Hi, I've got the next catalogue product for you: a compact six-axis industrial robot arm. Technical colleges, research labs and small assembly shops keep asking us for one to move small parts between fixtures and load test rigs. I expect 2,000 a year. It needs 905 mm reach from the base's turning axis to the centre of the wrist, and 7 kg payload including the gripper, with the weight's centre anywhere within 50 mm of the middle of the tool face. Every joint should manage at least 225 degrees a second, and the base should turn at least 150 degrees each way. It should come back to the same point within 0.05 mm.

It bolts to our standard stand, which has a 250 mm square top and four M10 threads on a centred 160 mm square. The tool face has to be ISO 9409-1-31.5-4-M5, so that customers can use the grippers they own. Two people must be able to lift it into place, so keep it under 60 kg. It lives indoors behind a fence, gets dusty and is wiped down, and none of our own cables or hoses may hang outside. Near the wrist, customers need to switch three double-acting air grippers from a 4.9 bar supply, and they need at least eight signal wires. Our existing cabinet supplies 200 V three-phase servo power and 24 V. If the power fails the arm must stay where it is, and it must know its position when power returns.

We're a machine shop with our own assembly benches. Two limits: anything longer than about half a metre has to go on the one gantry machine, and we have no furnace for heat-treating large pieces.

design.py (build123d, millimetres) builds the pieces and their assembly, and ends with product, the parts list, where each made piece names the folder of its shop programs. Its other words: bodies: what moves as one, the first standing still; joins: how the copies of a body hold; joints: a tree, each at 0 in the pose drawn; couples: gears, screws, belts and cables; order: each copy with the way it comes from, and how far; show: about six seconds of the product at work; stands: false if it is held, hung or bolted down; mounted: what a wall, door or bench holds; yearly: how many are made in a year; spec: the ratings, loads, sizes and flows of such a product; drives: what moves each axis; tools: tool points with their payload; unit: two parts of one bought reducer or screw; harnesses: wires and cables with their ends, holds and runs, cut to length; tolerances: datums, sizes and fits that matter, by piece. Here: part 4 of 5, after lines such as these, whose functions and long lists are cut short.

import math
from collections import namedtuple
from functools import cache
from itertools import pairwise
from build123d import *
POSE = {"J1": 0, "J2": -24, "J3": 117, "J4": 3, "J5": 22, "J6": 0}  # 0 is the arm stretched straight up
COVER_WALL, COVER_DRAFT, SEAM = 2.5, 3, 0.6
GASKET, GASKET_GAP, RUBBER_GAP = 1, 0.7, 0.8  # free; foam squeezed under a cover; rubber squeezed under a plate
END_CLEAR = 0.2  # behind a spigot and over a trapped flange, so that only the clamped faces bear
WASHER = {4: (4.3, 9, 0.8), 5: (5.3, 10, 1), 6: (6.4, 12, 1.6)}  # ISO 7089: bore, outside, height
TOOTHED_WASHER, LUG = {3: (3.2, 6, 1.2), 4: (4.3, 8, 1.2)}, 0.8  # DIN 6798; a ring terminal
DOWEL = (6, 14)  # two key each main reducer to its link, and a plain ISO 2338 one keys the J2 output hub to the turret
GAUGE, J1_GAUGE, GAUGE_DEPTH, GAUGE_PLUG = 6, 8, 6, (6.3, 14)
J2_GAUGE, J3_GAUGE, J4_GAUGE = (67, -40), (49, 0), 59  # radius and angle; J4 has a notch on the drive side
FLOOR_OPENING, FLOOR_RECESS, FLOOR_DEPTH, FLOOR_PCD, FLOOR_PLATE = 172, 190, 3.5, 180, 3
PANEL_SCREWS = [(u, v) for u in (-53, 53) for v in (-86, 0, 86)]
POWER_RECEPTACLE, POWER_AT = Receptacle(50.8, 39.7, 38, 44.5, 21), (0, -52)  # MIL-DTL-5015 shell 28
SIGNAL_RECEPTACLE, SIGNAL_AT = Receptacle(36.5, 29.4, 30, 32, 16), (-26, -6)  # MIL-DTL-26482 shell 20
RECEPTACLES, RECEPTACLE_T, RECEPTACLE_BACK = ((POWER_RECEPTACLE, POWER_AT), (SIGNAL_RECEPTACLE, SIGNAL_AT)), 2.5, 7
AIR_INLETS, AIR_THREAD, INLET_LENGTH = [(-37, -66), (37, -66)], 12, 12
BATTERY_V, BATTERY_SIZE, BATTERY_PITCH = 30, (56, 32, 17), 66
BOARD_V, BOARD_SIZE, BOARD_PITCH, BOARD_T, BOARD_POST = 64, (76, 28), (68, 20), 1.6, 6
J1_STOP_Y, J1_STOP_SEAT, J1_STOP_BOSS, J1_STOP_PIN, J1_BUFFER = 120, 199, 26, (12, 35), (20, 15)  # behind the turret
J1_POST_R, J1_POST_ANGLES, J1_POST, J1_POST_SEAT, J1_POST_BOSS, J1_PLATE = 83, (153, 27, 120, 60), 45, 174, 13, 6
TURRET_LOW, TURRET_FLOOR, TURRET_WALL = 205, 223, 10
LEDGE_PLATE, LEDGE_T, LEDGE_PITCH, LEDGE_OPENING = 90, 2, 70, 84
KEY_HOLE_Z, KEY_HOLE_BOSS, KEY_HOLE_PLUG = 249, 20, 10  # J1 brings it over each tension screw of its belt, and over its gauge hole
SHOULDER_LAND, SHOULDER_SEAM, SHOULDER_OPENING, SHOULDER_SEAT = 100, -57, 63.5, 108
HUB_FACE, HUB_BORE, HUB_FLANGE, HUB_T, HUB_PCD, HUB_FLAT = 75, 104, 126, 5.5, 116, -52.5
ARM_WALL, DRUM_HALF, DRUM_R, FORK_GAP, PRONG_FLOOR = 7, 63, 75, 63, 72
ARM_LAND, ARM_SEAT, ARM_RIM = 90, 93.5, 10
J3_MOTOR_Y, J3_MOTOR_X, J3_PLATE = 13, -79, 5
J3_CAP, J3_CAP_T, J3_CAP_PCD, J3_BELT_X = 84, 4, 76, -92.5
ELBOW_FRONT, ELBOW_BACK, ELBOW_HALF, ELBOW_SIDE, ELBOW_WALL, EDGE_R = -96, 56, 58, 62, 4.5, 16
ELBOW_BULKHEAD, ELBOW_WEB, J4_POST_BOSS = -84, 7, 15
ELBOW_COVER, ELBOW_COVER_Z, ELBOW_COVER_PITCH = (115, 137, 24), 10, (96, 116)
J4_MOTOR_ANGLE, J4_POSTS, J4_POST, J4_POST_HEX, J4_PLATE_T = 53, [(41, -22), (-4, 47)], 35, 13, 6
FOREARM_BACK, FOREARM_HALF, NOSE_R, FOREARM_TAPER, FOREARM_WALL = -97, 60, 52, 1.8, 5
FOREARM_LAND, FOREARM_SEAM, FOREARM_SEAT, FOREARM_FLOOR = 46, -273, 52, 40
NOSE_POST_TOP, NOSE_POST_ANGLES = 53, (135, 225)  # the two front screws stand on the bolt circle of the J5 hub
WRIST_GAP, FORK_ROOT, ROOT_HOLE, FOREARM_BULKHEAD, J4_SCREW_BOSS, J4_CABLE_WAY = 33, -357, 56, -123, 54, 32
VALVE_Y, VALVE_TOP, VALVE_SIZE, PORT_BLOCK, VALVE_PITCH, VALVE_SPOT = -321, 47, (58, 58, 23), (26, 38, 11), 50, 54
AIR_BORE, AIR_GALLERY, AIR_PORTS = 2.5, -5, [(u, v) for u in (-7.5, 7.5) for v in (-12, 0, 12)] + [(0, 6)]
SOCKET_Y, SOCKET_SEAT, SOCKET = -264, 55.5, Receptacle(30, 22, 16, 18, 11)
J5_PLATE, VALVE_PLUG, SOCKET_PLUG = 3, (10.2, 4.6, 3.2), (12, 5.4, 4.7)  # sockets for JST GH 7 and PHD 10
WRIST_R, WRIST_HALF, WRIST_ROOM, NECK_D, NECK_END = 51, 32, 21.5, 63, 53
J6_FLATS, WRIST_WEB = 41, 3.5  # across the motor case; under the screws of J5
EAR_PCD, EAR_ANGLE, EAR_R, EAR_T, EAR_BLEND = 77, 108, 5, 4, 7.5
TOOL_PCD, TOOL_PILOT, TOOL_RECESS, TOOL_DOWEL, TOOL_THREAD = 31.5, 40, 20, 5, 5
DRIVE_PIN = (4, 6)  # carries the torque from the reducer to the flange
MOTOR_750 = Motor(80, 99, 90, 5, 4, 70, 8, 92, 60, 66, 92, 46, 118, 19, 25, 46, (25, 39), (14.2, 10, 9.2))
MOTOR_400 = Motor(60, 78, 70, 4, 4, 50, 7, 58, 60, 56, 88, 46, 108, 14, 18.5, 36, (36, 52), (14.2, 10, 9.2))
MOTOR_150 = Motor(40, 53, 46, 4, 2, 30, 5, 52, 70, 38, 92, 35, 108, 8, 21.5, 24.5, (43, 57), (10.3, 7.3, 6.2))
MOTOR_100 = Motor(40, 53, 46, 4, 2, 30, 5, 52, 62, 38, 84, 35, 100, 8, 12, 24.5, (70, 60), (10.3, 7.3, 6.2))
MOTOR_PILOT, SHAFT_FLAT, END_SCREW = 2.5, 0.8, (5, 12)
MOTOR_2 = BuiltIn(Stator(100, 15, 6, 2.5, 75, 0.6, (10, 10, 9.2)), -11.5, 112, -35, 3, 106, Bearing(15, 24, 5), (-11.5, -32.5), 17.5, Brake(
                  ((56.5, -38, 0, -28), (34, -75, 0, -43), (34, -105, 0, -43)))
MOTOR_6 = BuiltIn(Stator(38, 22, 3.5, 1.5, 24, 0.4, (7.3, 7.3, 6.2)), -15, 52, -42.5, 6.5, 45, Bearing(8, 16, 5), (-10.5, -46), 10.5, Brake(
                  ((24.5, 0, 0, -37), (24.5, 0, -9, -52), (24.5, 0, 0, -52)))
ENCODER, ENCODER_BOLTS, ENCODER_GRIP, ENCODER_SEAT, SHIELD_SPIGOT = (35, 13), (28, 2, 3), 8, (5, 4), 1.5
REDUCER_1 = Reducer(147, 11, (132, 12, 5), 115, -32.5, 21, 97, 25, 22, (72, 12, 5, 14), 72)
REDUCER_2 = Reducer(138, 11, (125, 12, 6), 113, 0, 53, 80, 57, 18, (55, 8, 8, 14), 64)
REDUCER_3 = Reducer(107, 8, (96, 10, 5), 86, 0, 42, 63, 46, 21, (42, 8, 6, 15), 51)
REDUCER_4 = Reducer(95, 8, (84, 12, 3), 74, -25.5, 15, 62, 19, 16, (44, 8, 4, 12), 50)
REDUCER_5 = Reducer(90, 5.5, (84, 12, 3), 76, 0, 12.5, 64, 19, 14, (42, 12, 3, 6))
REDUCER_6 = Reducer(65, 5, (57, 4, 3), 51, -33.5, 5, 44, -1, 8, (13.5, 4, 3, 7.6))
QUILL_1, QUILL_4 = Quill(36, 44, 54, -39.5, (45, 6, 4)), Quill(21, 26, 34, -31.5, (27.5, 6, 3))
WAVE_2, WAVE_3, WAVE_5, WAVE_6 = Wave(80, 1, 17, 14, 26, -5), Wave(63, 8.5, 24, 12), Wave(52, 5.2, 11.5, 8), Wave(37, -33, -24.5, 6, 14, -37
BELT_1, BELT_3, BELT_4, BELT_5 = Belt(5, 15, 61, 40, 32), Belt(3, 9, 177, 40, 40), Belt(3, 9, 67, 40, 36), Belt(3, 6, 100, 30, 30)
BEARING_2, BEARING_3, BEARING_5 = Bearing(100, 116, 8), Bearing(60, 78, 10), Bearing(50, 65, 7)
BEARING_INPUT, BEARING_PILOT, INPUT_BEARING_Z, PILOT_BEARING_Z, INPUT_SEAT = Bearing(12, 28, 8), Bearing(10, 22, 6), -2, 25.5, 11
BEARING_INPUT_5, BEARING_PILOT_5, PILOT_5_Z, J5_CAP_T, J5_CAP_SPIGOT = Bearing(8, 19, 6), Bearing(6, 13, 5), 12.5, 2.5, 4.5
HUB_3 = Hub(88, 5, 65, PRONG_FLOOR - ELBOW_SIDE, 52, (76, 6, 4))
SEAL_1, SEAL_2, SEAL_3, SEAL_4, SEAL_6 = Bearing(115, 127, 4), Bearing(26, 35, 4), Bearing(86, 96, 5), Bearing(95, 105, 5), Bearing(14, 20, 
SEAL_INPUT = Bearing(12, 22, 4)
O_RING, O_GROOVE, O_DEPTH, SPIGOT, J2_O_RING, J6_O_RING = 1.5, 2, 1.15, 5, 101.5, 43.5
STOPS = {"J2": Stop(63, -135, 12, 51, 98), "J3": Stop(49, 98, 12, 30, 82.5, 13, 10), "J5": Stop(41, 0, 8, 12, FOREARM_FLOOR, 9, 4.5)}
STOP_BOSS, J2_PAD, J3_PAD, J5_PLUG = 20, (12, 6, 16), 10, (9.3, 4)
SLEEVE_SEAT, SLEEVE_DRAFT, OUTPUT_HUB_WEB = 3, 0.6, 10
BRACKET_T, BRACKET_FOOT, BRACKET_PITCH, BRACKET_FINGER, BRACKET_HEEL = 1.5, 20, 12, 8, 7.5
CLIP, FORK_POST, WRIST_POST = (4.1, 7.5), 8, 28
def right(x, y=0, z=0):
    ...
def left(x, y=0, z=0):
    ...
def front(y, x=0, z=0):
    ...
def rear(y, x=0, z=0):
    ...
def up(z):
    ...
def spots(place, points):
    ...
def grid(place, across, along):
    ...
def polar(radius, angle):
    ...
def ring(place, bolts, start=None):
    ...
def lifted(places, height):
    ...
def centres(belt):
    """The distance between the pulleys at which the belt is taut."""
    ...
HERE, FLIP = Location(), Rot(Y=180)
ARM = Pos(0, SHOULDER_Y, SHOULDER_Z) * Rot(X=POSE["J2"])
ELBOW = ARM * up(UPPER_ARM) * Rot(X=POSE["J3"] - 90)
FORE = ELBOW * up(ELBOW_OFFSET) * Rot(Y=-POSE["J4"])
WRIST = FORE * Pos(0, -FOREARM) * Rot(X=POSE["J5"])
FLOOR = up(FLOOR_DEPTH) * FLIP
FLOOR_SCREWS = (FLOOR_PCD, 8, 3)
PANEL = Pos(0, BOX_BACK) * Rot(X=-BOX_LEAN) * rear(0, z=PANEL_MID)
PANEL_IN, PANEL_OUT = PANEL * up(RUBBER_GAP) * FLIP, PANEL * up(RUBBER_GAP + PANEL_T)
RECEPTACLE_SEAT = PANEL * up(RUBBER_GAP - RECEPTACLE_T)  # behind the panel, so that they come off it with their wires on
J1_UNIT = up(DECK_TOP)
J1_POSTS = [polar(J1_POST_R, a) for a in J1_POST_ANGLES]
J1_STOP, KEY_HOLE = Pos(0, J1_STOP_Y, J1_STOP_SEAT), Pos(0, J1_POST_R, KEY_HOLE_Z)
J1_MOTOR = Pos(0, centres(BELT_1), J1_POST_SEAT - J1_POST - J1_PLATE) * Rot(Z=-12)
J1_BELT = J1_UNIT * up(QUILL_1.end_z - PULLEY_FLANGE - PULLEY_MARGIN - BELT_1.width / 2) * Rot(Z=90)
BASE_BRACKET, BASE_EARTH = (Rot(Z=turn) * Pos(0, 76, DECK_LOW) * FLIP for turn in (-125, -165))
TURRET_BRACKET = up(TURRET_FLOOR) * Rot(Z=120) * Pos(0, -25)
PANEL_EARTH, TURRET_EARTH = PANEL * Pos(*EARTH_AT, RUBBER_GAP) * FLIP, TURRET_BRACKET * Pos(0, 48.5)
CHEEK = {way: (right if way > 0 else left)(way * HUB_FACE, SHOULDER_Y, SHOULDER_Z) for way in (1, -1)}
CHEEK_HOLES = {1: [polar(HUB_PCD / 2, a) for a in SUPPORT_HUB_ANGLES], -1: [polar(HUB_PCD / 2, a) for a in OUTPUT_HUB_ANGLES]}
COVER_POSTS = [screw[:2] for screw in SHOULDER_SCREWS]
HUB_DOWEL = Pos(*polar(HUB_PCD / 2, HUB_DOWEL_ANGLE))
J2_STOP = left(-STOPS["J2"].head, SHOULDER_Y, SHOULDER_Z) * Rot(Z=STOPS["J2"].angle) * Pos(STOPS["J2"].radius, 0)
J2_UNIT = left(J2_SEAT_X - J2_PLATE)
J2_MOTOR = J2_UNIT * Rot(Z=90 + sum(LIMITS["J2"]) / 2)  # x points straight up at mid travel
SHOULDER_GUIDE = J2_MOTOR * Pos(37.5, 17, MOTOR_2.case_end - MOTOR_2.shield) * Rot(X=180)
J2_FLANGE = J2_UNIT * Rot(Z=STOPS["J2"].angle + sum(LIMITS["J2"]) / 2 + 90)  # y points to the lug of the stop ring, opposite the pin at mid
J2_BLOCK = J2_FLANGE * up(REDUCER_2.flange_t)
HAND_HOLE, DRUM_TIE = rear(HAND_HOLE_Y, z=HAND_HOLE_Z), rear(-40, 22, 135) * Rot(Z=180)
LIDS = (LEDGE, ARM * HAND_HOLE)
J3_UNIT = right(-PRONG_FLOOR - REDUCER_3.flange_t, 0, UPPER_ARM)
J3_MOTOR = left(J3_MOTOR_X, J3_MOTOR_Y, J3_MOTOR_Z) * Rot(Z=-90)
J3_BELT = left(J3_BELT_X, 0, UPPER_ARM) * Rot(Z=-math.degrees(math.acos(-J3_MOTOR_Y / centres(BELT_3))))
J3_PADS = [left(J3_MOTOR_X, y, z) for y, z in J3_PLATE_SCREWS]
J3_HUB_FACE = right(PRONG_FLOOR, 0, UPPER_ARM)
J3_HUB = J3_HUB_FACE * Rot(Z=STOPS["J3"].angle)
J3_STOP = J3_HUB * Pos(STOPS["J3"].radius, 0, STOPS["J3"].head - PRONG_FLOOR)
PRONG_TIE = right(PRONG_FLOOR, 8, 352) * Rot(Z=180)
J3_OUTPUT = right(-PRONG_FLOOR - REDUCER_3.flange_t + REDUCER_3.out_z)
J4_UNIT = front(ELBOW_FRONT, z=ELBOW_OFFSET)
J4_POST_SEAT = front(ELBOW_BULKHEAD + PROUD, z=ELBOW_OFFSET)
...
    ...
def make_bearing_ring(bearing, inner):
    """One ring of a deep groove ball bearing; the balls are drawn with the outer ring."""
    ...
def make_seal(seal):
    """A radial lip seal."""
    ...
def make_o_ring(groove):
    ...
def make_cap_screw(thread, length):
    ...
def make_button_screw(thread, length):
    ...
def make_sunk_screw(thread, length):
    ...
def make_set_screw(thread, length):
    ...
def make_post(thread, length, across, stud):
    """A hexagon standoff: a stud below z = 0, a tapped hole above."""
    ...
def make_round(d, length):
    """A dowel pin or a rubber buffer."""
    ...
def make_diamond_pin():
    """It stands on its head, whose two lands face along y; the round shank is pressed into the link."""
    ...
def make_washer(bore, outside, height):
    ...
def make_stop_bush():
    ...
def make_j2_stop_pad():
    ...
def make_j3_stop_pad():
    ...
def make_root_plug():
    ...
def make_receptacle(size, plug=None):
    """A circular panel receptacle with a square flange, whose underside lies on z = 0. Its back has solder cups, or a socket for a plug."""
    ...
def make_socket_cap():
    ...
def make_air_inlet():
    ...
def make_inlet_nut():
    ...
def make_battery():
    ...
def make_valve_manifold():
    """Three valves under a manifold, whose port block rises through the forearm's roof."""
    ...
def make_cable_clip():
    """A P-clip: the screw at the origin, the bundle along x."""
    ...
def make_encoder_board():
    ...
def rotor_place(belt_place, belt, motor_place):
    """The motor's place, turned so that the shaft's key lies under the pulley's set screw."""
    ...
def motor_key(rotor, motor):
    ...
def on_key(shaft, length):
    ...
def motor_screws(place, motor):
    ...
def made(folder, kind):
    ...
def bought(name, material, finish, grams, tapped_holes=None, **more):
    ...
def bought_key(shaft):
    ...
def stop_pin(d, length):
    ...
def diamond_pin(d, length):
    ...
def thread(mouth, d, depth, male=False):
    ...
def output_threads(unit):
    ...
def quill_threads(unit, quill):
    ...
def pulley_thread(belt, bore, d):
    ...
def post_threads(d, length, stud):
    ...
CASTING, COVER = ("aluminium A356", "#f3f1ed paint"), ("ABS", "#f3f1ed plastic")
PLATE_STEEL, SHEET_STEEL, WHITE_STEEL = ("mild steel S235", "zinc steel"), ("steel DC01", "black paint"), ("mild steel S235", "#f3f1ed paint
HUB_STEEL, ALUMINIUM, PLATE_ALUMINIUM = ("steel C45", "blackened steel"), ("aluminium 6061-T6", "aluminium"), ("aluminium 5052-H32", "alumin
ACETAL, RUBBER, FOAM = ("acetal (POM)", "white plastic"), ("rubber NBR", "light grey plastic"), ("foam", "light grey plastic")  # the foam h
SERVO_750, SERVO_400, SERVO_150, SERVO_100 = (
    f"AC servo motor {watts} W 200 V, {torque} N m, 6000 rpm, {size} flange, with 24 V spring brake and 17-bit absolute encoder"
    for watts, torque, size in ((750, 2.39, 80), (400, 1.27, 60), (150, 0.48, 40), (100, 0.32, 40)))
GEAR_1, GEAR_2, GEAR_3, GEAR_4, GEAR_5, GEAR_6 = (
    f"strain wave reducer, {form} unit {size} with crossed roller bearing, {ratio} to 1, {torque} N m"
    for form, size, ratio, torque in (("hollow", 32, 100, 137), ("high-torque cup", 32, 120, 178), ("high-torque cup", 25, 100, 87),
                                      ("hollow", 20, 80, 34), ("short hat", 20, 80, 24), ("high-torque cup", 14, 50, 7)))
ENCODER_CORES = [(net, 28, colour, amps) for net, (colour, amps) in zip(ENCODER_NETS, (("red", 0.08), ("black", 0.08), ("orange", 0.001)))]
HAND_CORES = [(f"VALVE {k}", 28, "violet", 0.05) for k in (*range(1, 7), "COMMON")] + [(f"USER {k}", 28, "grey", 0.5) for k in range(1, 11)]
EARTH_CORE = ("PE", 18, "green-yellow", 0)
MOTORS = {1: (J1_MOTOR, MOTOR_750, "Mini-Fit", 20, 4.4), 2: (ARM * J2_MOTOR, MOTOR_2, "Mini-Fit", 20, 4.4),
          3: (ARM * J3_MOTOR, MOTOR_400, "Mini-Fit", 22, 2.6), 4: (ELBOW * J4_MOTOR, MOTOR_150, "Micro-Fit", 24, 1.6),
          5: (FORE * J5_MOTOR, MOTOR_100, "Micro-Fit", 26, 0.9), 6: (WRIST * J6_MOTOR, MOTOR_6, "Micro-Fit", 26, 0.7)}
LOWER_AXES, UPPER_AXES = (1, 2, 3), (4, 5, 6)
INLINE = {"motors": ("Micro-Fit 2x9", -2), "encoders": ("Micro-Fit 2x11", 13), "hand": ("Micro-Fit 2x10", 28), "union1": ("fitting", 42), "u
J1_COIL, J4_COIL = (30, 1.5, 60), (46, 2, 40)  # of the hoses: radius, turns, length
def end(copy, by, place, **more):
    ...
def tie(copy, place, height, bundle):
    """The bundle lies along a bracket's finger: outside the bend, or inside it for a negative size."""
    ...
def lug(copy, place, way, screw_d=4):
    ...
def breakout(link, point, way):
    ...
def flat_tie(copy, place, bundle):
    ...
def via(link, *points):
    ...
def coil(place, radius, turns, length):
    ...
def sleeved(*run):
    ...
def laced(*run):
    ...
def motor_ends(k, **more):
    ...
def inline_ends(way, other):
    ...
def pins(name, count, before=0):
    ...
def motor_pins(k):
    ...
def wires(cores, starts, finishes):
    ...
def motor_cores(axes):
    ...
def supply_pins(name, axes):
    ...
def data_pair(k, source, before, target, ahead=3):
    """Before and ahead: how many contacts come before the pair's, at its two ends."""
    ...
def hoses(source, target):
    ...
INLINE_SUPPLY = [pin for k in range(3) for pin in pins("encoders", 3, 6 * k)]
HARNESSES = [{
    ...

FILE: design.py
    "runs": [
        # In the base; the slack lets the panel be laid down to change the battery
        ["power", 55, "panel"], ["signal", 65, "panel"], ["panel earth", 85, *via(HERE, (5, 108, 75)), "panel"], ["board", 80, *via(HERE, (42, 104, 75)), "panel"],
        *[[f"hub{k}", length, "board"] for k, length in enumerate((75, 80, 85, 90, 95, 100, 70), 1)],
        ["panel", 52, "J1"], ["J1", 75, *via(HERE, (72, 30, 75)), "motor1"], ["J1", 60, *via(HERE, (64, 32, 70)), "encoder1"],
        laced("J1", 105, *via(HERE, (72, 18, 90)), "post"), laced("post", 115, *via(HERE, (74, 10, 162), (68, -25, 162)), "base"),
        ["base", 75, *via(HERE, (52, -48, 160)), "base earth"],
        ["inlet1", 130, *via(HERE, (20, 96, 24), (-20, 94, 24)), "air"], ["inlet2", 56, "air"], laced("air", 120, *via(HERE, (-64, 32, 70)), "hose post"),
        # Across J1: the wires in a hanging loop and along the whole axis, the hoses in a coil beside it
        ["base", 375, *via(HERE, (58, -41, 65), (30, -21, 20), (3, 0, 65), (5, 2, 170)), "turret"], ["turret", 75, *via(HERE, (12, -8, 250), (10, -30, 240)), "turret earth"],
        ["hose post", 620, *via(HERE, (-74, 14, 160), (-72, -8, 155)), *coil(Pos(-40, -32, 100) * Rot(Z=180), *J1_COIL), *via(HERE, (-11, -7, 65), (-8, 0, 110), (-7, 0, 170)), "turret"],
        # Across J2 in a bow under the shoulder cover; through the hub it is tied to the guide, which turns with the arm and its motor
        sleeved("turret", 320, *via(HERE, (35, 5, 254), (70, 2, 250), (89, -22, 290), (92, -40, 340), (102, -38, 380), (97, -18, 408)), "shoulder"),
        sleeved("shoulder", 18, "guide", 61, *via(ARM, (45, 9, 38), (40, -4, 50)), "J2"),
        ["J2", 78, *via(ARM, (34, -26, 97), (24, -33, 88)), "motor2"], ["J2", 105, *via(ARM, (44, -34, 82), (44, -48, 62), (42, -47, 36)), "brake2"],
        ["J2", 135, *via(ARM, (44, -36, 84), (44, -54, 60), (42, -56, 15)), "encoder2"],
        # Behind the hand hole
        laced("J2", 82, *via(ARM, (30, -24, 106)), "drum"),
        ["drum", 150, *via(ARM, (5, 28, 124), (-32, 20, 150)), "motor3"], ["drum", 140, *via(ARM, (8, 26, 128), (-22, 18, 155)), "encoder3"],
        *[["drum", length, name] for name, length in zip(INLINE, (56, 50, 50, 60, 66))],
    ],
    "wires": [
        *wires(motor_cores(MOTORS), pins("power", 36), [pin for k in LOWER_AXES for pin in motor_pins(k)] + pins("motors", 18)),
        *wires(ENCODER_CORES * 6, supply_pins("hub", MOTORS), supply_pins("encoder", LOWER_AXES) + INLINE_SUPPLY),
        *wires([(net, 26, colour, 6 * amps) for net, _, colour, amps in ENCODER_CORES[:2]], pins("signal", 2, 18), pins("hub7", 2)),
        *wires(HAND_CORES, pins("signal", 17, 20), pins("hand", 17)),
        *wires([EARTH_CORE] * 3, *zip(*pairwise(("power.37", "panel earth.1", "base earth.1", "turret earth.1")))),
    ],
    "cables": [*[data_pair(k, "signal", 3 * (k - 1), f"encoder{k}") for k in LOWER_AXES],
               *[data_pair(k, "signal", 3 * (k - 1), "encoders", 6 * n + 3) for n, k in enumerate(UPPER_AXES)], *hoses("inlet", "union")],
}, {
    "name": "Upper", "after": "Forearm bracket screw-2",
    "ends": {
        **inline_ends(1, "Lower"), **motor_ends(4), **motor_ends(5, after="J5 tension screw-2"), **motor_ends(6, after="Ear screw-2"),
        "wrist earth": lug("Wrist earth screw-1", WRIST * J6_MOTOR * SHIELD_EARTH, (0, 1, 0), 3),
        **{f"air{k}": end("Valve manifold-1", "fitting", FORE * VALVES * inlet) for k, inlet in enumerate(VALVE_INLETS, 1)},
        "valves": end("Valve manifold-1", "JST GH 7", FORE * VALVES * VALVE_SOCKET),
        "user": end("User socket-1", "JST PHD 10", FORE * USER_SOCKET * up(-RECEPTACLE_BACK) * FLIP),
    },
    "holds": {
        "plugs": breakout(ARM, (46, 22, 215), (0.4, -0.1, 1)),
        "prong": flat_tie("Tie plate-1", ARM * PRONG_TIE, 16),
        "elbow": tie("Long cable bracket-2", ELBOW * ELBOW_BRACKET, 44, -14),
        "air": breakout(FORE, (20, -262, 32), (0, -1, 0)),
        "forearm": tie("Long cable bracket-5", FORE * FOREARM_TIE, 42, 8),
        **{name: {"by": f"Cable clip-{k}", "after": f"Clip screw-{k}", **breakout(place, (0, CLIP[1], CLIP[0] / 2 + 1), (1, 0, 0))}
           for k, (name, place) in enumerate(zip(("trough", "fork", "wrist"), CLIPS), 1)},
    },
    "runs": [
        # Up the arm and through J3
        *[[name, length, "plugs"] for name, length in zip(INLINE, (76, 64, 55, 59, 60))], laced("plugs", 85, "prong"),
        ["prong", 266, *via(ARM, (86, 14, 345), (98, 18, 398), (102, 12, 434), (86, 3, 445), (60, 0, 445)), "elbow"],
        # In a loop through the back of the elbow, and along the axis of J4; in the forearm the hoses are coiled round the wires
        ["elbow", 85, *via(ELBOW, (-14, 0, 25)), "motor4"], ["elbow", 90, *via(ELBOW, (-14, 13, 25)), "encoder4"],
        ["elbow", 585, *via(ELBOW, (-12, 5, -18), (-11, 40, -32), (-6, 66, -8), (-4, 45, 20), (-3.7, -50, 20), (-3.7, -120, 20)), *via(FORE, (-8, -215, -8), (-17, -275, -26)), "forearm"],
        ["elbow", 1130, *via(ELBOW, (-3, 5, -20), (2, 40, -34), (5, 68, -8), (4, 45, 20), (3.7, -50, 20), (3.7, -115, 20)), *via(FORE, (-10, -140, 12), (-18, -146, 34)),
         *coil(FORE * rear(-148) * Rot(Z=90), *J4_COIL), *via(FORE, (28, -215, 38)), "air"],
        ["air", 31, "air1"], ["air", 31, "air2"],
        # In the window of the forearm
        ["forearm", 72, *via(FORE, (26, -286, -28), (27, -277, -12), (26, -282, -1)), "motor5"], ["forearm", 82, *via(FORE, (24, -284, -30), (19, -273, -15), (16, -280, -1)), "encoder5"],
        ["forearm", 125, *via(FORE, (25, -280, -32), (10, -262, -5), (2, -268, 24)), "valves"], ["forearm", 135, *via(FORE, (27, -280, -36), (16, -252, -20), (0, -254, 15)), "user"],
        laced("forearm", 92, *via(FORE, (32, -303, -32), (42, -335, -25)), "trough"), ["trough", 75, *via(FORE, (47, -384, 4)), "fork"],
        # Across J5, from clip to clip: a flat spiral under the cover, with a rolling loop behind the motor
        ["fork", 315, *via(FORE, (51, -318, 30), (51, -292, 0), (51, -322, -32), (51, -400, -32), (51, -433, -25), (51, -443, -3)), "wrist"],
        ["wrist", 52, *via(WRIST, (51, 17, 8), (48, 8, -1)), "motor6"], ["wrist", 46, *via(WRIST, (50, 18, 4), (42, 15, -8)), "brake6"], ["wrist", 37, *via(WRIST, (47, 15, 7), (40, 15, 1)), "encoder6"],
        ["wrist", 80, *via(WRIST, (50, 21, 6), (45, 10, -10), (36, -8, -10)), "wrist earth"],
    ],
    "wires": [
        *wires(motor_cores(UPPER_AXES), pins("motors", 18), ["wrist earth.1" if pin == "motor6.4" else pin for k in UPPER_AXES for pin in motor_pins(k)]),
        *wires([EARTH_CORE], ["wrist earth.1"], ["motor6.4"]),
        *wires(ENCODER_CORES * 3, INLINE_SUPPLY, supply_pins("encoder", UPPER_AXES)),
        *wires(HAND_CORES, pins("hand", 17), pins("valves", 7) + pins("user", 10)),
    ],
    "cables": [*[data_pair(k, "encoders", 6 * n + 3, f"encoder{k}") for n, k in enumerate(UPPER_AXES)], *hoses("union", "air")],
}, {
    "name": "Battery", "after": "Board screw-4",
    "ends": {"cells": end("Battery pack-1", "lead", PANEL_IN * rear(BATTERY_V + BATTERY_SIZE[1] / 2, -8, 13), pitch=2),
             "hub": {"board": "Encoder board-1", "ref": "BT1"}},
    "runs": [["cells", 32, "hub"]],
    "wires": [["CELL", "cells.1", "hub.1", "AWG26 red", 0.01], ["GND", "cells.2", "hub.2", "AWG26 black", 0.01]],
}]

if __name__ == "__main__":
    assembly = Compound(children=[
        HERE * make_base(),  # Base-1

        J1_UNIT * make_reducer_housing(REDUCER_1, QUILL_1),  # J1 reducer-1
        J1_UNIT * make_reducer_output(REDUCER_1, QUILL_1),  # J1 reducer output-1
        J1_UNIT * Rot(Z=90) * make_hollow_shaft(REDUCER_1, QUILL_1),  # J1 hollow shaft-1
        *[place * make_cap_screw(5, 20) for place in flange_holes(J1_UNIT * up(REDUCER_1.flange_t), REDUCER_1)],  # J1 flange screw
        J1_BELT * make_belt(BELT_1),  # J1 belt-1
        J1_BELT * Pos(centres(BELT_1), 0) * make_shaft_pulley(BELT_1, MOTOR_750.shaft, 5),  # J1 motor pulley-1
        J1_BELT * Pos(centres(BELT_1), 0) * on_key(MOTOR_750.shaft, 8) * make_set_screw(5, 8),  # J1 motor set screw-1
        J1_BELT * make_quill_pulley(BELT_1, QUILL_1),  # J1 driven pulley-1
        *[place * make_cap_screw(4, 20) for place in quill_screws(J1_BELT, BELT_1, QUILL_1)],  # J1 pulley screw
        J1_MOTOR * make_motor(MOTOR_750),  # J1 motor-1
        rotor_place(J1_BELT, BELT_1, J1_MOTOR) * make_rotor(MOTOR_750),  # J1 rotor-1
        motor_key(rotor_place(J1_BELT, BELT_1, J1_MOTOR), MOTOR_750),  # J1 motor key-1
        up(J1_MOTOR.position.Z) * make_j1_motor_plate(),  # J1 motor plate-1
        *[place * make_cap_screw(5, 14) for place in motor_screws(J1_MOTOR, MOTOR_750)],  # J1 motor screw
        *[place * make_post(6, J1_POST, 10, 6) for place in spots(up(J1_POST_SEAT - J1_POST), J1_POSTS)],  # J1 motor post
        *[place * make_washer(*WASHER[6]) for place in spots(J1_UNIT, J1_POSTS)],  # J1 tension washer
        *[place * make_cap_screw(6, 25) for place in spots(J1_UNIT * up(WASHER[6][2]), J1_POSTS)],  # J1 tension screw
        J1_STOP * make_stop_bush(),  # J1 stop buffer-1
        J1_STOP * up(J1_BUFFER[1]) * FLIP * make_pull_dowel(*J1_STOP_PIN),  # J1 stop pin-1
        up(FLOOR_DEPTH - FLOOR_PLATE) * make_bottom_plate(),  # Bottom plate-1
        *[place * make_sunk_screw(3, 8) for place in ring(FLOOR * up(FLOOR_PLATE), FLOOR_SCREWS)],  # Bottom plate screw
        BASE_BRACKET * make_long_cable_bracket(),  # Long cable bracket-1
        *[place * make_cap_screw(3, 8) for place in grid(BASE_BRACKET * up(BRACKET_T), BRACKET_PITCH, 0)],  # Base bracket screw
        *[place * up(LUG) * make_washer(*TOOTHED_WASHER[4]) for place in (BASE_EARTH, TURRET_EARTH, PANEL_EARTH)],  # Earth washer
        *[place * up(LUG + TOOTHED_WASHER[4][2]) * make_cap_screw(4, 8) for place in (BASE_EARTH, TURRET_EARTH)],  # Earth screw
        PANEL * up((RUBBER_GAP - GASKET) / 2) * make_panel_gasket(),  # Panel gasket-1
        PANEL * up(RUBBER_GAP) * make_connector_panel(),  # Connector panel-1
        *[place * make_button_screw(4, 10) for place in spots(PANEL_OUT, PANEL_SCREWS)],  # Panel screw
        RECEPTACLE_SEAT * Pos(*POWER_AT) * make_receptacle(POWER_RECEPTACLE),  # Power receptacle-1
        RECEPTACLE_SEAT * Pos(*SIGNAL_AT) * make_receptacle(SIGNAL_RECEPTACLE),  # Signal receptacle-1
        *[place * FLIP * make_button_screw(3, 6) for place in receptacle_holes(RECEPTACLE_SEAT)],  # Receptacle screw
        *[place * make_air_inlet() for place in spots(PANEL_OUT, AIR_INLETS)],  # Air inlet
        *[place * make_inlet_nut() for place in spots(PANEL_IN, AIR_INLETS)],  # Inlet nut
        PANEL_EARTH * up(LUG + TOOTHED_WASHER[4][2]) * make_cap_screw(4, 5),  # Panel earth screw-1
        PANEL_IN * Pos(0, BATTERY_V) * make_battery(),  # Battery pack-1
        *[place * make_cap_screw(3, 5) for place in grid(PANEL_IN * Pos(0, BATTERY_V, 2), BATTERY_PITCH, 0)],  # Battery screw
        *[place * make_post(3, BOARD_POST, 5.5, 3) for place in grid(PANEL_IN * Pos(0, BOARD_V), *BOARD_PITCH)],  # Board post
        PANEL_IN * Pos(0, BOARD_V, BOARD_POST) * make_encoder_board(),  # Encoder board-1
        *[place * make_cap_screw(3, 6) for place in grid(PANEL_IN * Pos(0, BOARD_V, BOARD_POST + BOARD_T), *BOARD_PITCH)],  # Board screw
        HERE * make_turret(),  # Turret-1
        up(TURRET_LOW) * make_seal(SEAL_1),  # J1 lip seal-1
        J1_UNIT * up(REDUCER_1.out_z) * make_j1_cable_sleeve(),  # J1 cable sleeve-1
        *[place * make_diamond_pin() for place in dowel_places(J1_UNIT * up(REDUCER_1.out_z - DOWEL[1] / 2), REDUCER_1)],  # J1 dowel
        *[place * make_washer(*WASHER[5]) for place in ring(up(TURRET_FLOOR), REDUCER_1.out_bolts)],  # J1 output washer
        *[place * make_cap_screw(5, 20) for place in ring(up(TURRET_FLOOR + WASHER[5][2]), REDUCER_1.out_bolts)],  # J1 output screw
        KEY_HOLE * make_set_screw(KEY_HOLE_PLUG, 10),  # Key hole plug-1
        TURRET_BRACKET * make_short_cable_bracket(),  # Short cable bracket-1
        *[place * make_cap_screw(3, 8) for place in grid(TURRET_BRACKET * up(BRACKET_T), BRACKET_PITCH, 0)],  # Turret bracket screw
        *[place * up((RUBBER_GAP - GASKET) / 2) * make_ledge_gasket() for place in LIDS],  # Ledge gasket
        *[place * up(RUBBER_GAP) * make_ledge_plate() for place in LIDS],  # Ledge plate
        *[place * make_button_screw(4, 10) for place in [hole for lid in LIDS for hole in grid(lid * up(RUBBER_GAP + LEDGE_T), LEDGE_PITCH, LEDGE_PITCH)]],  # Ledge screw
        CHEEK[-1] * make_j2_output_hub(),  # J2 output hub-1
        *[place * make_diamond_pin() for place in dowel_places(CHEEK[-1] * up(OUTPUT_HUB_FACE - DOWEL[1] / 2), REDUCER_2)],  # J2 dowel
        CHEEK[-1] * HUB_DOWEL * up(HUB_T - DOWEL[1]) * make_round(*DOWEL),  # Hub dowel-1
        *[place * make_cap_screw(8, 20) for place in ring(CHEEK[-1] * up(OUTPUT_HUB_FACE + OUTPUT_HUB_WEB), REDUCER_2.out_bolts)],  # J2 output screw
        *[place * make_cap_screw(5, 14) for place in spots(CHEEK[-1] * up(HUB_T), CHEEK_HOLES[-1])],  # J2 output hub screw
        CHEEK[1] * make_j2_support_hub(),  # J2 support hub-1
        *[place * make_cap_screw(5, 14) for place in spots(CHEEK[1] * up(HUB_T), CHEEK_HOLES[1])],  # J2 support hub screw
        *[place * up(-GAUGE_DEPTH) * make_round(*GAUGE_PLUG) for place in (CHEEK[1] * Pos(*polar(*J2_GAUGE)), ARM * J3_HUB_FACE * Pos(*polar(*J3_GAUGE)))],  # Gauge plug
        J2_STOP * FLIP * make_j2_stop_pin(),  # J2 stop pin-1
        *[place * make_post(4, 25, 7, 5) for place in [place for way in (1, -1) for place in spots(CHEEK[way] * up(HUB_T), COVER_POSTS)]],  # Cover post
        *[place * make_shoulder_gasket() for place in [shoulder_seam(1) * up(shift) for shift in (-GASKET_GAP, GASKET_GAP - GASKET - 2 * SHOULDER_LAND)]],  # Shoulder gasket
        HERE * make_left_shoulder_cover(),  # Left shoulder cover-1
        HERE * make_right_shoulder_cover(),  # Right shoulder cover-1
        *[place * make_cap_screw(4, 10) for place in shoulder_screws(1) + shoulder_screws(-1)],  # Shoulder cover screw
        ARM * make_upper_arm(),  # Upper arm-1
        ARM * J2_FLANGE * make_reducer_housing(REDUCER_2, WAVE_2),  # J2 reducer-1
        ARM * J2_UNIT * Rot(Z=POSE["J2"]) * make_reducer_output(REDUCER_2, WAVE_2),  # J2 reducer output-1
        ARM * J2_MOTOR * make_wave_generator(WAVE_2),  # J2 wave generator-1
        ARM * J2_MOTOR * make_j2_motor_case(),  # J2 motor case-1
        ARM * J2_MOTOR * up(WAVE_2.hub_end - 0.5) * make_seal(SEAL_2),  # J2 lip seal-1
        ARM * J2_MOTOR * up(O_DEPTH / 2) * make_o_ring([J2_O_RING + O_DEPTH]),  # J2 O-ring-1
        ARM * J2_BLOCK * make_j2_stop_ring(),  # J2 stop ring-1
        *[ARM * place * make_cap_screw(6, 55) for place in j2_flange_holes(J2_BLOCK, in_lug=False)],  # J2 flange screw
        *[ARM * place * make_cap_screw(6, 70) for place in j2_flange_holes(J2_BLOCK, in_lug=True)],  # J2 lug screw
        *[ARM * J2_BLOCK * place * make_j2_stop_pad() for place in LUG_ENDS],  # J2 stop pad
        ARM * J2_MOTOR * make_stator(MOTOR_2),  # J2 stator-1
        ARM * J2_MOTOR * make_magnet_rotor(MOTOR_2),  # J2 rotor-1
        ARM * J2_MOTOR * make_j2_rotor_shaft(),  # J2 rotor shaft-1
        ARM * J2_MOTOR * up(MOTOR_2.bearing_z[0]) * make_bearing_ring(MOTOR_2.bearing, inner=False),  # J2 front bearing outer ring-1
        ARM * J2_MOTOR * up(MOTOR_2.bearing_z[0]) * make_bearing_ring(MOTOR_2.bearing, inner=True),  # J2 front bearing inner ring-1
        ARM * J2_MOTOR * up(MOTOR_2.bearing_z[1]) * make_bearing_ring(MOTOR_2.bearing, inner=False),  # J2 rear bearing outer ring-1
        ARM * J2_MOTOR * up(MOTOR_2.bearing_z[1]) * make_bearing_ring(MOTOR_2.bearing, inner=True),  # J2 rear bearing inner ring-1
        ARM * J2_MOTOR * make_j2_end_shield(),  # J2 end shield-1
        *[ARM * J2_MOTOR * place * make_cap_screw(3, 8) for place in shield_screws(MOTOR_2, shield_back(MOTOR_2))],  # J2 shield screw
        ARM * J2_MOTOR * make_brake(MOTOR_2),  # J2 brake-1
        ARM * J2_MOTOR * make_brake_disc(MOTOR_2),  # J2 brake disc-1
        *[ARM * J2_MOTOR * place * make_cap_screw(3, 30) for place in brake_screws(MOTOR_2, shield_back(MOTOR_2) - MOTOR_2.brake.grip)],  # J2 brake screw
        ARM * J2_MOTOR * make_encoder(MOTOR_2),  # J2 encoder-1
        ARM * J2_MOTOR * make_encoder_disc(MOTOR_2),  # J2 encoder disc-1
        *[ARM * J2_MOTOR * place * make_cap_screw(3, 12) for place in encoder_screws(brake_back(MOTOR_2) - ENCODER_GRIP)],  # J2 encoder screw
        ARM * J2_MOTOR * make_j2_bearing_spacer(),  # J2 bearing spacer-1
        ARM * J2_MOTOR * up(J2_SHAFT_END) * make_key(WAVE_2.bore),  # J2 key-1
        ARM * J2_MOTOR * up(WAVE_2.high) * make_cap_screw(*END_SCREW),  # J2 end screw-1
        ARM * SHOULDER_GUIDE * make_long_cable_bracket(),  # Long cable bracket-3
        *[ARM * place * make_cap_screw(3, 6) for place in grid(SHOULDER_GUIDE * up(BRACKET_T), BRACKET_PITCH, 0)],  # Guide screw
        ARM * DRUM_TIE * make_long_cable_bracket(),  # Long cable bracket-4
        *[ARM * place * make_cap_screw(3, 6) for place in grid(DRUM_TIE * up(BRACKET_T), BRACKET_PITCH, 0)],  # Drum tie screw
        ARM * right(DRUM_HALF - BEARING_2.width) * make_bearing_ring(BEARING_2, inner=False),  # J2 bearing outer ring-1
        ARM * right(DRUM_HALF - BEARING_2.width) * make_bearing_ring(BEARING_2, inner=True),  # J2 bearing inner ring-1
        ARM * J3_UNIT * make_reducer_housing(REDUCER_3, WAVE_3),  # J3 reducer-1
        ARM * J3_UNIT * Rot(Z=POSE["J3"] - 90) * make_reducer_output(REDUCER_3, WAVE_3),  # J3 reducer output-1
        ARM * J3_INPUT * make_wave_generator(WAVE_3),  # J3 wave generator-1
        *[ARM * place * make_cap_screw(5, 16) for place in ring(J3_UNIT * FLIP, REDUCER_3.bolts)],  # J3 flange screw
        ARM * J3_UNIT * make_j3_input_cap(),  # J3 input cap-1
        ARM * J3_UNIT * up(J3_INPUT_CAP.groove[1]) * make_o_ring(J3_INPUT_CAP.groove),  # J3 O-ring-1
        *[ARM * place * make_cap_screw(3, 10) for place in ring(J3_UNIT * up(-J3_CAP_T) * FLIP, J3_CAP_BOLTS)],  # J3 cap screw
        ARM * J3_INPUT * make_j3_input_shaft(),  # J3 input shaft-1
        ARM * J3_INPUT * up(INPUT_END) * Rot(X=180) * make_key(INPUT_SEAT),  # J3 input key-1
        ARM * J3_UNIT * up(INPUT_SEAL_Z) * make_seal(SEAL_INPUT),  # J3 input seal-1
        ARM * J3_UNIT * up(INPUT_BEARING_Z) * make_bearing_ring(BEARING_INPUT, inner=False),  # J3 input bearing outer ring-1
        ARM * J3_UNIT * up(INPUT_BEARING_Z) * make_bearing_ring(BEARING_INPUT, inner=True),  # J3 input bearing inner ring-1
        ARM * J3_UNIT * up(PILOT_BEARING_Z) * make_bearing_ring(BEARING_PILOT, inner=False),  # J3 pilot bearing outer ring-1
        ARM * J3_UNIT * up(PILOT_BEARING_Z) * make_bearing_ring(BEARING_PILOT, inner=True),  # J3 pilot bearing inner ring-1
        ARM * J3_BELT * make_belt(BELT_3),  # J3 belt-1
        ARM * J3_BELT * Pos(centres(BELT_3), 0) * make_shaft_pulley(BELT_3, MOTOR_400.shaft, 4),  # J3 motor pulley-1
        ARM * J3_BELT * Pos(centres(BELT_3), 0) * on_key(MOTOR_400.shaft, 6) * make_set_screw(4, 6),  # J3 motor set screw-1
        ARM * J3_BELT * make_shaft_pulley(BELT_3, INPUT_SEAT, 4, driven=True),  # J3 driven pulley-1
        ARM * J3_BELT * on_key(INPUT_SEAT, 6) * make_set_screw(4, 6),  # J3 pulley set screw-1
        ARM * J3_MOTOR * make_motor(MOTOR_400),  # J3 motor-1
        ARM * rotor_place(J3_BELT, BELT_3, J3_MOTOR) * make_rotor(MOTOR_400),  # J3 rotor-1
        motor_key(ARM * rotor_place(J3_BELT, BELT_3, J3_MOTOR), MOTOR_400),  # J3 motor key-1
        ARM * left(J3_MOTOR_X) * make_j3_motor_plate(),  # J3 motor plate-1
        *[ARM * place * make_cap_screw(4, 12) for place in motor_screws(J3_MOTOR, MOTOR_400)],  # J3 motor screw
        *[ARM * place * make_cap_screw(5, 12) for place in lifted(J3_PADS, J3_PLATE)],  # J3 tension screw
        ARM * J3_HUB * make_j3_support_hub(),  # J3 support hub-1
        *[ARM * place * make_cap_screw(4, 12) for place in ring(J3_HUB * up(HUB_3.flange_t), HUB_3.bolts)],  # J3 hub screw
        ARM * J3_STOP * FLIP * make_pull_dowel(STOPS["J3"].pin, STOPS["J3"].length),  # J3 stop pin-1
        ARM * PRONG_TIE * make_tie_plate(),  # Tie plate-1
        *[ARM * place * make_cap_screw(3, 6) for place in grid(PRONG_TIE * up(BRACKET_T), BRACKET_PITCH, 0)],  # Prong tie screw
        ARM * arm_seam(1) * up(-(GASKET_GAP + GASKET) / 2) * make_arm_cable_gasket(),  # Arm cable gasket-1
        ARM * arm_seam(-1) * up(-(GASKET_GAP + GASKET) / 2) * make_arm_belt_gasket(),  # Arm belt gasket-1
        ARM * make_arm_cable_cover(),  # Arm cable cover-1
        ARM * make_arm_belt_cover(),  # Arm belt cover-1
        *[ARM * place * make_cap_screw(4, 12) for place in arm_screws(1, ARM_SEAT) + arm_screws(-1, ARM_SEAT)],  # Arm cover screw
        ELBOW * make_elbow_housing(),  # Elbow housing-1
        ELBOW * right(-ELBOW_SIDE) * make_seal(SEAL_3),  # J3 lip seal-1
        *[ELBOW * place * make_diamond_pin() for place in dowel_places(J3_OUTPUT * up(-DOWEL[1] / 2), REDUCER_3)],  # J3 dowel
        *[ELBOW * place * make_washer(*WASHER[6]) for place in ring(J3_OUTPUT * up(ELBOW_WEB), REDUCER_3.out_bolts)],  # J3 output washer
        *[ELBOW * place * make_cap_screw(6, 20) for place in ring(J3_OUTPUT * up(ELBOW_WEB + WASHER[6][2]), REDUCER_3.out_bolts)],  # J3 output screw
        ELBOW * right(ELBOW_SIDE - BEARING_3.width) * make_bearing_ring(BEARING_3, inner=False),  # J3 bearing outer ring-1
        ELBOW * right(ELBOW_SIDE - BEARING_3.width) * make_bearing_ring(BEARING_3, inner=True),  # J3 bearing inner ring-1
        *[ELBOW * place * make_j3_stop_pad() for place in buffer_places("J3", right(ELBOW_SIDE))],  # J3 stop pad
        ELBOW * ELBOW_BRACKET * make_long_cable_bracket(),  # Long cable bracket-2
        *[ELBOW * place * make_cap_screw(3, 8) for place in grid(ELBOW_BRACKET * up(BRACKET_T), BRACKET_PITCH, 0)],  # Elbow bracket screw
        ELBOW * J4_UNIT * make_reducer_housing(REDUCER_4, QUILL_4),  # J4 reducer-1
        ELBOW * J4_UNIT * Rot(Z=POSE["J4"]) * make_reducer_output(REDUCER_4, QUILL_4),  # J4 reducer output-1
        ELBOW * J4_UNIT * Rot(Z=J4_MOTOR_ANGLE) * make_hollow_shaft(REDUCER_4, QUILL_4),  # J4 hollow shaft-1
        *[ELBOW * place * make_cap_screw(3, 16) for place in ring(J4_UNIT * up(REDUCER_4.flange_t), REDUCER_4.bolts)],  # J4 flange screw
        ELBOW * J4_BELT * make_belt(BELT_4),  # J4 belt-1
        ELBOW * J4_BELT * Pos(centres(BELT_4), 0) * make_shaft_pulley(BELT_4, MOTOR_150.shaft, 3),  # J4 motor pulley-1
        ELBOW * J4_BELT * Pos(centres(BELT_4), 0) * on_key(MOTOR_150.shaft, 5) * make_set_screw(3, 5),  # J4 motor set screw-1
        ELBOW * J4_BELT * make_quill_pulley(BELT_4, QUILL_4),  # J4 driven pulley-1
        *[ELBOW * place * make_cap_screw(3, 12) for place in quill_screws(J4_BELT, BELT_4, QUILL_4)],  # J4 pulley screw
        ELBOW * J4_MOTOR * make_motor(MOTOR_150),  # J4 motor-1
        ELBOW * rotor_place(J4_BELT, BELT_4, J4_MOTOR) * make_rotor(MOTOR_150),  # J4 rotor-1
        motor_key(ELBOW * rotor_place(J4_BELT, BELT_4, J4_MOTOR), MOTOR_150),  # J4 motor key-1
        ELBOW * J4_PLATE * make_j4_motor_plate(),  # J4 motor plate-1
        *[ELBOW * place * make_cap_screw(4, 10) for place in motor_screws(J4_MOTOR, MOTOR_150)],  # J4 motor screw
        *[ELBOW * place * make_post(4, J4_POST, J4_POST_HEX, 8) for place in [place * FLIP for place in spots(J4_POST_SEAT, J4_POSTS)]],  # J4 motor post
        *[ELBOW * place * make_cap_screw(4, 16) for place in [place * FLIP for place in spots(J4_PLATE, J4_POSTS)]],  # J4 tension screw
        ELBOW * ELBOW_LAND * Pos(0, -100, (GASKET_GAP - GASKET) / 2) * make_elbow_gasket(),  # Elbow gasket-1
        ELBOW * ELBOW_LAND * up(GASKET_GAP) * make_elbow_cover(),  # Elbow cover-1
        *[ELBOW * place * make_cap_screw(3, 8) for place in grid(ELBOW_LAND * up(GASKET_GAP + COVER_WALL), *ELBOW_COVER_PITCH)],  # Elbow cover screw
        FORE * make_forearm(),  # Forearm-1
        FORE * front(FOREARM_BACK - 1) * make_seal(SEAL_4),  # J4 lip seal-1
        FORE * J4_OUTPUT * make_j4_cable_sleeve(),  # J4 cable sleeve-1
        *[FORE * place * make_diamond_pin() for place in dowel_places(J4_OUTPUT * up(-DOWEL[1] / 2), REDUCER_4)],  # J4 dowel
        *[FORE * place * make_washer(*WASHER[4]) for place in ring(front(FOREARM_BULKHEAD), REDUCER_4.out_bolts)],  # J4 output washer
        *[FORE * place * make_cap_screw(4, 16) for place in ring(front(FOREARM_BULKHEAD - WASHER[4][2]), REDUCER_4.out_bolts)],  # J4 output screw
        FORE * front(FORK_ROOT) * make_root_plug(),  # Root plug-1
        FORE * FOREARM_TIE * make_long_cable_bracket(),  # Long cable bracket-5
        *[FORE * place * make_cap_screw(3, 8) for place in grid(FOREARM_TIE * up(BRACKET_T), BRACKET_PITCH, 0)],  # Forearm bracket screw
        FORE * VALVES * make_valve_manifold(),  # Valve manifold-1

        *[FORE * place * make_set_screw(5, 5) for place in spots(VALVES * up(PORT_BLOCK[2] + 1), AIR_PORTS)],  # Port plug
        *[FORE * place * make_cap_screw(3, 12) for place in grid(Pos(0, VALVE_Y, VALVE_SPOT), 0, VALVE_PITCH)],  # Valve screw
        FORE * USER_SOCKET * make_receptacle(SOCKET, SOCKET_PLUG),  # User socket-1
        FORE * USER_SOCKET * up(RECEPTACLE_T) * make_socket_cap(),  # Socket cap-1
        *[FORE * place * make_button_screw(3, 8) for place in grid(USER_SOCKET * up(RECEPTACLE_T), SOCKET.pitch, SOCKET.pitch)],  # Socket screw
        FORE * J5_UNIT * make_reducer_housing(REDUCER_5, WAVE_5),  # J5 reducer-1
        FORE * J5_UNIT * Rot(Z=POSE["J5"]) * make_reducer_output(REDUCER_5, WAVE_5),  # J5 reducer output-1
        FORE * J5_UNIT * make_wave_generator(WAVE_5),  # J5 wave generator-1
        FORE * J5_UNIT * J5_INPUT_KEY * make_key(WAVE_5.bore),  # J5 input key-1
        FORE * J5_UNIT * make_j5_input_shaft(),  # J5 input shaft-1
        FORE * J5_UNIT * make_j5_input_cap(),  # J5 input cap-1
        FORE * J5_UNIT * up(J5_INPUT_CAP.groove[1]) * make_o_ring(J5_INPUT_CAP.groove),  # J5 O-ring-1
        FORE * J5_UNIT * up(-J5_CAP_T) * make_bearing_ring(BEARING_INPUT_5, inner=False),  # J5 input bearing outer ring-1
        FORE * J5_UNIT * up(-J5_CAP_T) * make_bearing_ring(BEARING_INPUT_5, inner=True),  # J5 input bearing inner ring-1
        FORE * J5_UNIT * up(PILOT_5_Z) * make_bearing_ring(BEARING_PILOT_5, inner=False),  # J5 pilot bearing outer ring-1
        FORE * J5_UNIT * up(PILOT_5_Z) * make_bearing_ring(BEARING_PILOT_5, inner=True),  # J5 pilot bearing inner ring-1
        *[FORE * place * make_button_screw(3, 14) for place in flange_holes(J5_UNIT * up(-J5_CAP_T) * FLIP, REDUCER_5)],  # J5 flange screw
        *[FORE * place * make_post(3, NOSE_POST_TOP - J5_CAP_FACE, 5.5, J5_CAP_T) for place in j5_screws(-1, NOSE_POST_ANGLES, J5_CAP_FACE)],  # Cap post
        FORE * J5_BELT * make_belt(BELT_5),  # J5 belt-1
        FORE * J5_BELT * Pos(centres(BELT_5), 0) * make_shaft_pulley(BELT_5, MOTOR_100.shaft, 3),  # J5 motor pulley-1
        FORE * J5_BELT * Pos(centres(BELT_5), 0) * on_key(MOTOR_100.shaft, 5) * make_set_screw(3, 5),  # J5 motor set screw-1
        FORE * J5_BELT * make_shaft_pulley(BELT_5, WAVE_5.bore, 3, driven=True),  # J5 driven pulley-1
        FORE * J5_BELT * on_key(WAVE_5.bore, 5) * make_set_screw(3, 5),  # J5 pulley set screw-1
        FORE * J5_MOTOR * make_motor(MOTOR_100),  # J5 motor-1
        FORE * J5_MOTOR * make_rotor(MOTOR_100),  # J5 rotor-1
        motor_key(FORE * J5_MOTOR, MOTOR_100),  # J5 motor key-1
        FORE * J5_MOTOR * make_j5_motor_plate(),  # J5 motor plate-1
        *[FORE * place * make_cap_screw(4, 8) for place in motor_screws(J5_MOTOR, MOTOR_100)],  # J5 motor screw
        *[FORE * place * make_cap_screw(4, 10) for place in spots(J5_MOTOR * up(J5_PLATE), J5_PLATE_SCREWS)],  # J5 tension screw
        FORE * J5_HUB * make_j5_support_hub(),  # J5 support hub-1
        *[FORE * place * make_button_screw(3, 12) for place in j5_screws(1, (45, 315), J5_HUB_FACE)],  # J5 hub screw
        *[FORE * place * make_post(3, NOSE_POST, 5.5, 12) for place in j5_screws(1, NOSE_POST_ANGLES, J5_HUB_FACE)],  # Nose post
        FORE * J5_STOP * FLIP * make_pull_dowel(STOPS["J5"].pin, STOPS["J5"].length),  # J5 stop pin-1
        FORE * FORK_CLIP * make_post(3, FORK_POST, 5.5, 6),  # Fork clip post-1
        *[place * make_cable_clip() for place in CLIPS],  # Cable clip
        *[place * make_cap_screw(3, 8) for place in lifted(CLIPS, 2)],  # Clip screw
        *[FORE * place * make_forearm_gasket() for place in [forearm_seam(way) * up(-(GASKET_GAP + GASKET) / 2) for way in (1, -1)]],  # Forearm gasket
        *[FORE * place * make_forearm_cover() for place in [HERE, FLIP]],  # Forearm cover
        *[FORE * place * make_cap_screw(3, 12) for place in forearm_screws(1, FOREARM_SEAT) + forearm_screws(-1, FOREARM_SEAT)],  # Forearm cover screw
        *[FORE * place * make_cap_screw(3, 6) for place in nose_screws(1) + nose_screws(-1)],  # Nose screw
        WRIST * make_wrist_housing(),  # Wrist housing-1
        *[WRIST * place * make_button_screw(3, 8) for place in ring(J5_OUTPUT * up(WRIST_WEB), REDUCER_5.out_bolts)],  # J5 output screw
        WRIST * right(WRIST_HALF - BEARING_5.width) * make_bearing_ring(BEARING_5, inner=False),  # J5 bearing outer ring-1
        WRIST * right(WRIST_HALF - BEARING_5.width) * make_bearing_ring(BEARING_5, inner=True),  # J5 bearing inner ring-1
        *[WRIST * place * make_round(*J5_PLUG) for place in buffer_places("J5", right(WRIST_HALF))],  # Stop buffer
        WRIST * J6_MOTOR * make_j6_housing(),  # J6 housing-1
        WRIST * J6_MOTOR * up(J6_HOUSING.groove[1]) * make_o_ring(J6_HOUSING.groove),  # J6 O-ring-1
        WRIST * J6_MOTOR * up(WAVE_6.hub_end - REDUCER_6.back - 0.5) * make_seal(SEAL_6),  # J6 lip seal-1
        *[WRIST * place * make_cap_screw(4, 12) for place in spots(front(-NECK_END - EAR_T), EARS)],  # Ear screw
        WRIST * J6_MOTOR * make_stator(MOTOR_6),  # J6 stator-1
        WRIST * J6_MOTOR * make_magnet_rotor(MOTOR_6),  # J6 rotor-1
        WRIST * J6_MOTOR * make_j6_rotor_shaft(),  # J6 rotor shaft-1
        WRIST * J6_MOTOR * up(MOTOR_6.bearing_z[0]) * make_bearing_ring(MOTOR_6.bearing, inner=False),  # J6 front bearing outer ring-1
        WRIST * J6_MOTOR * up(MOTOR_6.bearing_z[0]) * make_bearing_ring(MOTOR_6.bearing, inner=True),  # J6 front bearing inner ring-1
        WRIST * J6_MOTOR * up(MOTOR_6.bearing_z[1]) * make_bearing_ring(MOTOR_6.bearing, inner=False),  # J6 rear bearing outer ring-1
        WRIST * J6_MOTOR * up(MOTOR_6.bearing_z[1]) * make_bearing_ring(MOTOR_6.bearing, inner=True),  # J6 rear bearing inner ring-1
        WRIST * J6_MOTOR * make_j6_end_shield(),  # J6 end shield-1
        *[WRIST * J6_MOTOR * place * make_cap_screw(3, 12) for place in shield_screws(MOTOR_6, shield_back(MOTOR_6))],  # J6 shield screw
        WRIST * J6_MOTOR * make_brake(MOTOR_6),  # J6 brake-1
        WRIST * J6_MOTOR * make_brake_disc(MOTOR_6),  # J6 brake disc-1
        *[WRIST * J6_MOTOR * place * make_cap_screw(3, 16) for place in brake_screws(MOTOR_6, shield_back(MOTOR_6) - MOTOR_6.brake.grip)],  # J6 brake screw
        WRIST * J6_MOTOR * make_encoder(MOTOR_6),  # J6 encoder-1
        WRIST * J6_MOTOR * make_encoder_disc(MOTOR_6),  # J6 encoder disc-1
        *[WRIST * J6_MOTOR * place * make_cap_screw(3, 12) for place in encoder_screws(brake_back(MOTOR_6) - ENCODER_GRIP)],  # J6 encoder screw
        WRIST * J6_MOTOR * SHIELD_CLIP * make_post(3, WRIST_POST, 5.5, 4.5),  # Wrist clip post-1
        WRIST * J6_MOTOR * SHIELD_EARTH * up(LUG) * make_washer(*TOOTHED_WASHER[3]),  # Wrist earth washer-1
        WRIST * J6_MOTOR * SHIELD_EARTH * up(LUG + TOOTHED_WASHER[3][2]) * make_cap_screw(3, 8),  # Wrist earth screw-1
        WRIST * J6_UNIT * make_reducer_housing(REDUCER_6, WAVE_6),  # J6 reducer-1
        WRIST * J6_MOTOR * up(O_DEPTH / 2 - END_CLEAR) * make_o_ring([J6_O_RING + O_DEPTH]),  # J6 reducer O-ring-1
        WRIST * J6_UNIT * make_reducer_output(REDUCER_6, WAVE_6),  # J6 reducer output-1
        WRIST * J6_UNIT * make_wave_generator(WAVE_6),  # J6 wave generator-1
        *[WRIST * place * make_cap_screw(3, 8) for place in ring(J6_UNIT * up(2), REDUCER_6.bolts)],  # J6 ring screw
        WRIST * TOOL * make_tool_flange(),  # Tool flange-1
        WRIST * TOOL * Pos(-TOOL_PCD / 2, 0, TOOL_BACK - DRIVE_PIN[1] / 2) * make_round(*DRIVE_PIN),  # Drive pin-1
        *[WRIST * TOOL * place * make_cap_screw(3, 8) for place in TOOL_SCREWS],  # Tool flange screw
    ])

product = {
    "name": "Six-axis industrial robot arm, 905 mm reach, 7 kg",
    "yearly": 2000,
    "pieces": {
        "Base": made("base", CASTING),
        "J1 reducer": bought(GEAR_1, "alloy steel", "grey steel", 3060),
        "J1 reducer output": bought(GEAR_1, "bearing steel", "bright steel", 900, output_threads(REDUCER_1)),
        "J1 hollow shaft": bought(GEAR_1, "alloy steel", "bright steel", 400, quill_threads(REDUCER_1, QUILL_1)),
        "J1 flange screw": {"bought": "ISO4762 M5x20"},
        "J1 belt": bought("timing belt round-tooth 5 mm, 15 wide, endless, 305 long, 61 teeth", "rubber", "black rubber", 18, flexible=True),
        "J1 motor pulley": bought("timing pulley HTD 5M, 32 teeth, 15 mm belt, one flange, bore 19 with keyway", "aluminium", "aluminium", 70, pulley_thread(BELT_1, MOTOR_750.shaft, 5)),
        "J1 motor set screw": {"bought": "ISO4026 M5x8"},
        "J1 motor key": bought_key(MOTOR_750.shaft),
        "J1 driven pulley": bought("timing pulley HTD 5M, 40 teeth, 15 mm belt, outer flange, bore 36, six holes", "aluminium", "aluminium", 85),
        "J1 pulley screw": {"bought": "ISO4762 M4x20"},
        "J1 motor": bought(SERVO_750, "aluminium and steel", "black paint", 2350),
        "J1 rotor": bought(SERVO_750, "steel", "bright steel", 650),
        "J1 motor plate": made("j1_motor_plate", PLATE_STEEL),
        "J1 motor screw": {"bought": "ISO4762 M5x14"},
        "J1 motor post": bought("hexagon standoff M6 x 45, male and female", "steel", "zinc steel", 29, post_threads(6, J1_POST, 6)),
        "J1 tension washer": {"bought": "ISO7089 M6"},
        "J1 tension screw": {"bought": "ISO4762 M6x25"},
        "J1 stop buffer": bought("urethane tube 20 x 15, tight on 12, 95 Shore A", "rubber", "black rubber", 6),
        "J1 stop pin": stop_pin(*J1_STOP_PIN),
        "Bottom plate": made("bottom_plate", PLATE_STEEL),
        "Bottom plate screw": {"bought": "ISO10642 M3x8"},
        "Long cable bracket": made("long_cable_bracket", SHEET_STEEL),
        "Base bracket screw": {"bought": "ISO4762 M3x8"},
        "Panel gasket": made("panel_gasket", RUBBER),
        "Connector panel": made("connector_panel", WHITE_STEEL),
        "Panel screw": {"bought": "ISO7380 M4x10", "finish": "stainless steel"},
        "Power receptacle": bought("circular panel receptacle MIL-DTL-5015 28-21, 37 contacts, 500 V 13 A without end", "aluminium", "nickel", 110),
        "Signal receptacle": bought("circular panel receptacle MIL-DTL-26482 20-41, 41 contacts, 7.5 A", "aluminium", "nickel", 45),
        "Receptacle screw": {"bought": "ISO7380 M3x6", "finish": "stainless steel"},
        "Air inlet": bought("bulkhead push-in union M12 x 1", "brass", "nickel", 18, [thread(HERE, AIR_THREAD, INLET_LENGTH, male=True)]),
        "Inlet nut": bought("lock nut M12 x 1 for a bulkhead union", "brass", "nickel", 2, [thread(FLIP, AIR_THREAD, 4)]),
        "Earth washer": bought("serrated lock washer DIN 6798 A 4.3", "spring steel", "zinc steel", 0.2),
        "Earth screw": {"bought": "ISO4762 M4x8"},
        "Panel earth screw": {"bought": "ISO4762 M4x5"},
        "Battery pack": bought("encoder battery 3.6 V, two ER14505 primary cells in a holder, with lead", "plastic", "blue plastic", 50),
        "Battery screw": {"bought": "ISO4762 M3x5"},
        "Board post": bought("hexagon standoff M3 x 6, male and female", "steel", "zinc steel", 1, post_threads(3, BOARD_POST, 3)),
        "Encoder board": made("encoder_board", ("FR4", "green plastic")),
        "Board screw": {"bought": "ISO4762 M3x6"},
        "Turret": made("turret", CASTING),
        "J1 lip seal": bought("shaft seal 115 x 127 x 4, NBR", "rubber NBR", "black rubber", 10),
        "J1 cable sleeve": made("j1_cable_sleeve", ACETAL),
        "J1 dowel": diamond_pin(*DOWEL),
        "J1 output washer": {"bought": "ISO7089 M5"},
        "J1 output screw": {"bought": "ISO4762 M5x20"},
        "Short cable bracket": made("short_cable_bracket", SHEET_STEEL),
        "Turret bracket screw": {"bought": "ISO4762 M3x8"},
        "Key hole plug": {"bought": "ISO4026 M10x10", "finish": "stainless steel"},
        "Ledge gasket": made("ledge_gasket", RUBBER),
        "Ledge plate": made("ledge_plate", WHITE_STEEL),
        "Ledge screw": {"bought": "ISO7380 M4x10", "finish": "stainless steel"},
        "J2 output hub": made("j2_output_hub", HUB_STEEL),
        "J2 dowel": diamond_pin(*DOWEL),
        "Hub dowel": {"bought": "ISO2338 6x14"},
        "J2 output screw": {"bought": "ISO4762 M8x20"},
        "J2 output hub screw": {"bought": "ISO4762 M5x14"},
        "J2 support hub": made("j2_support_hub", HUB_STEEL),
        "J2 support hub screw": {"bought": "ISO4762 M5x14"},
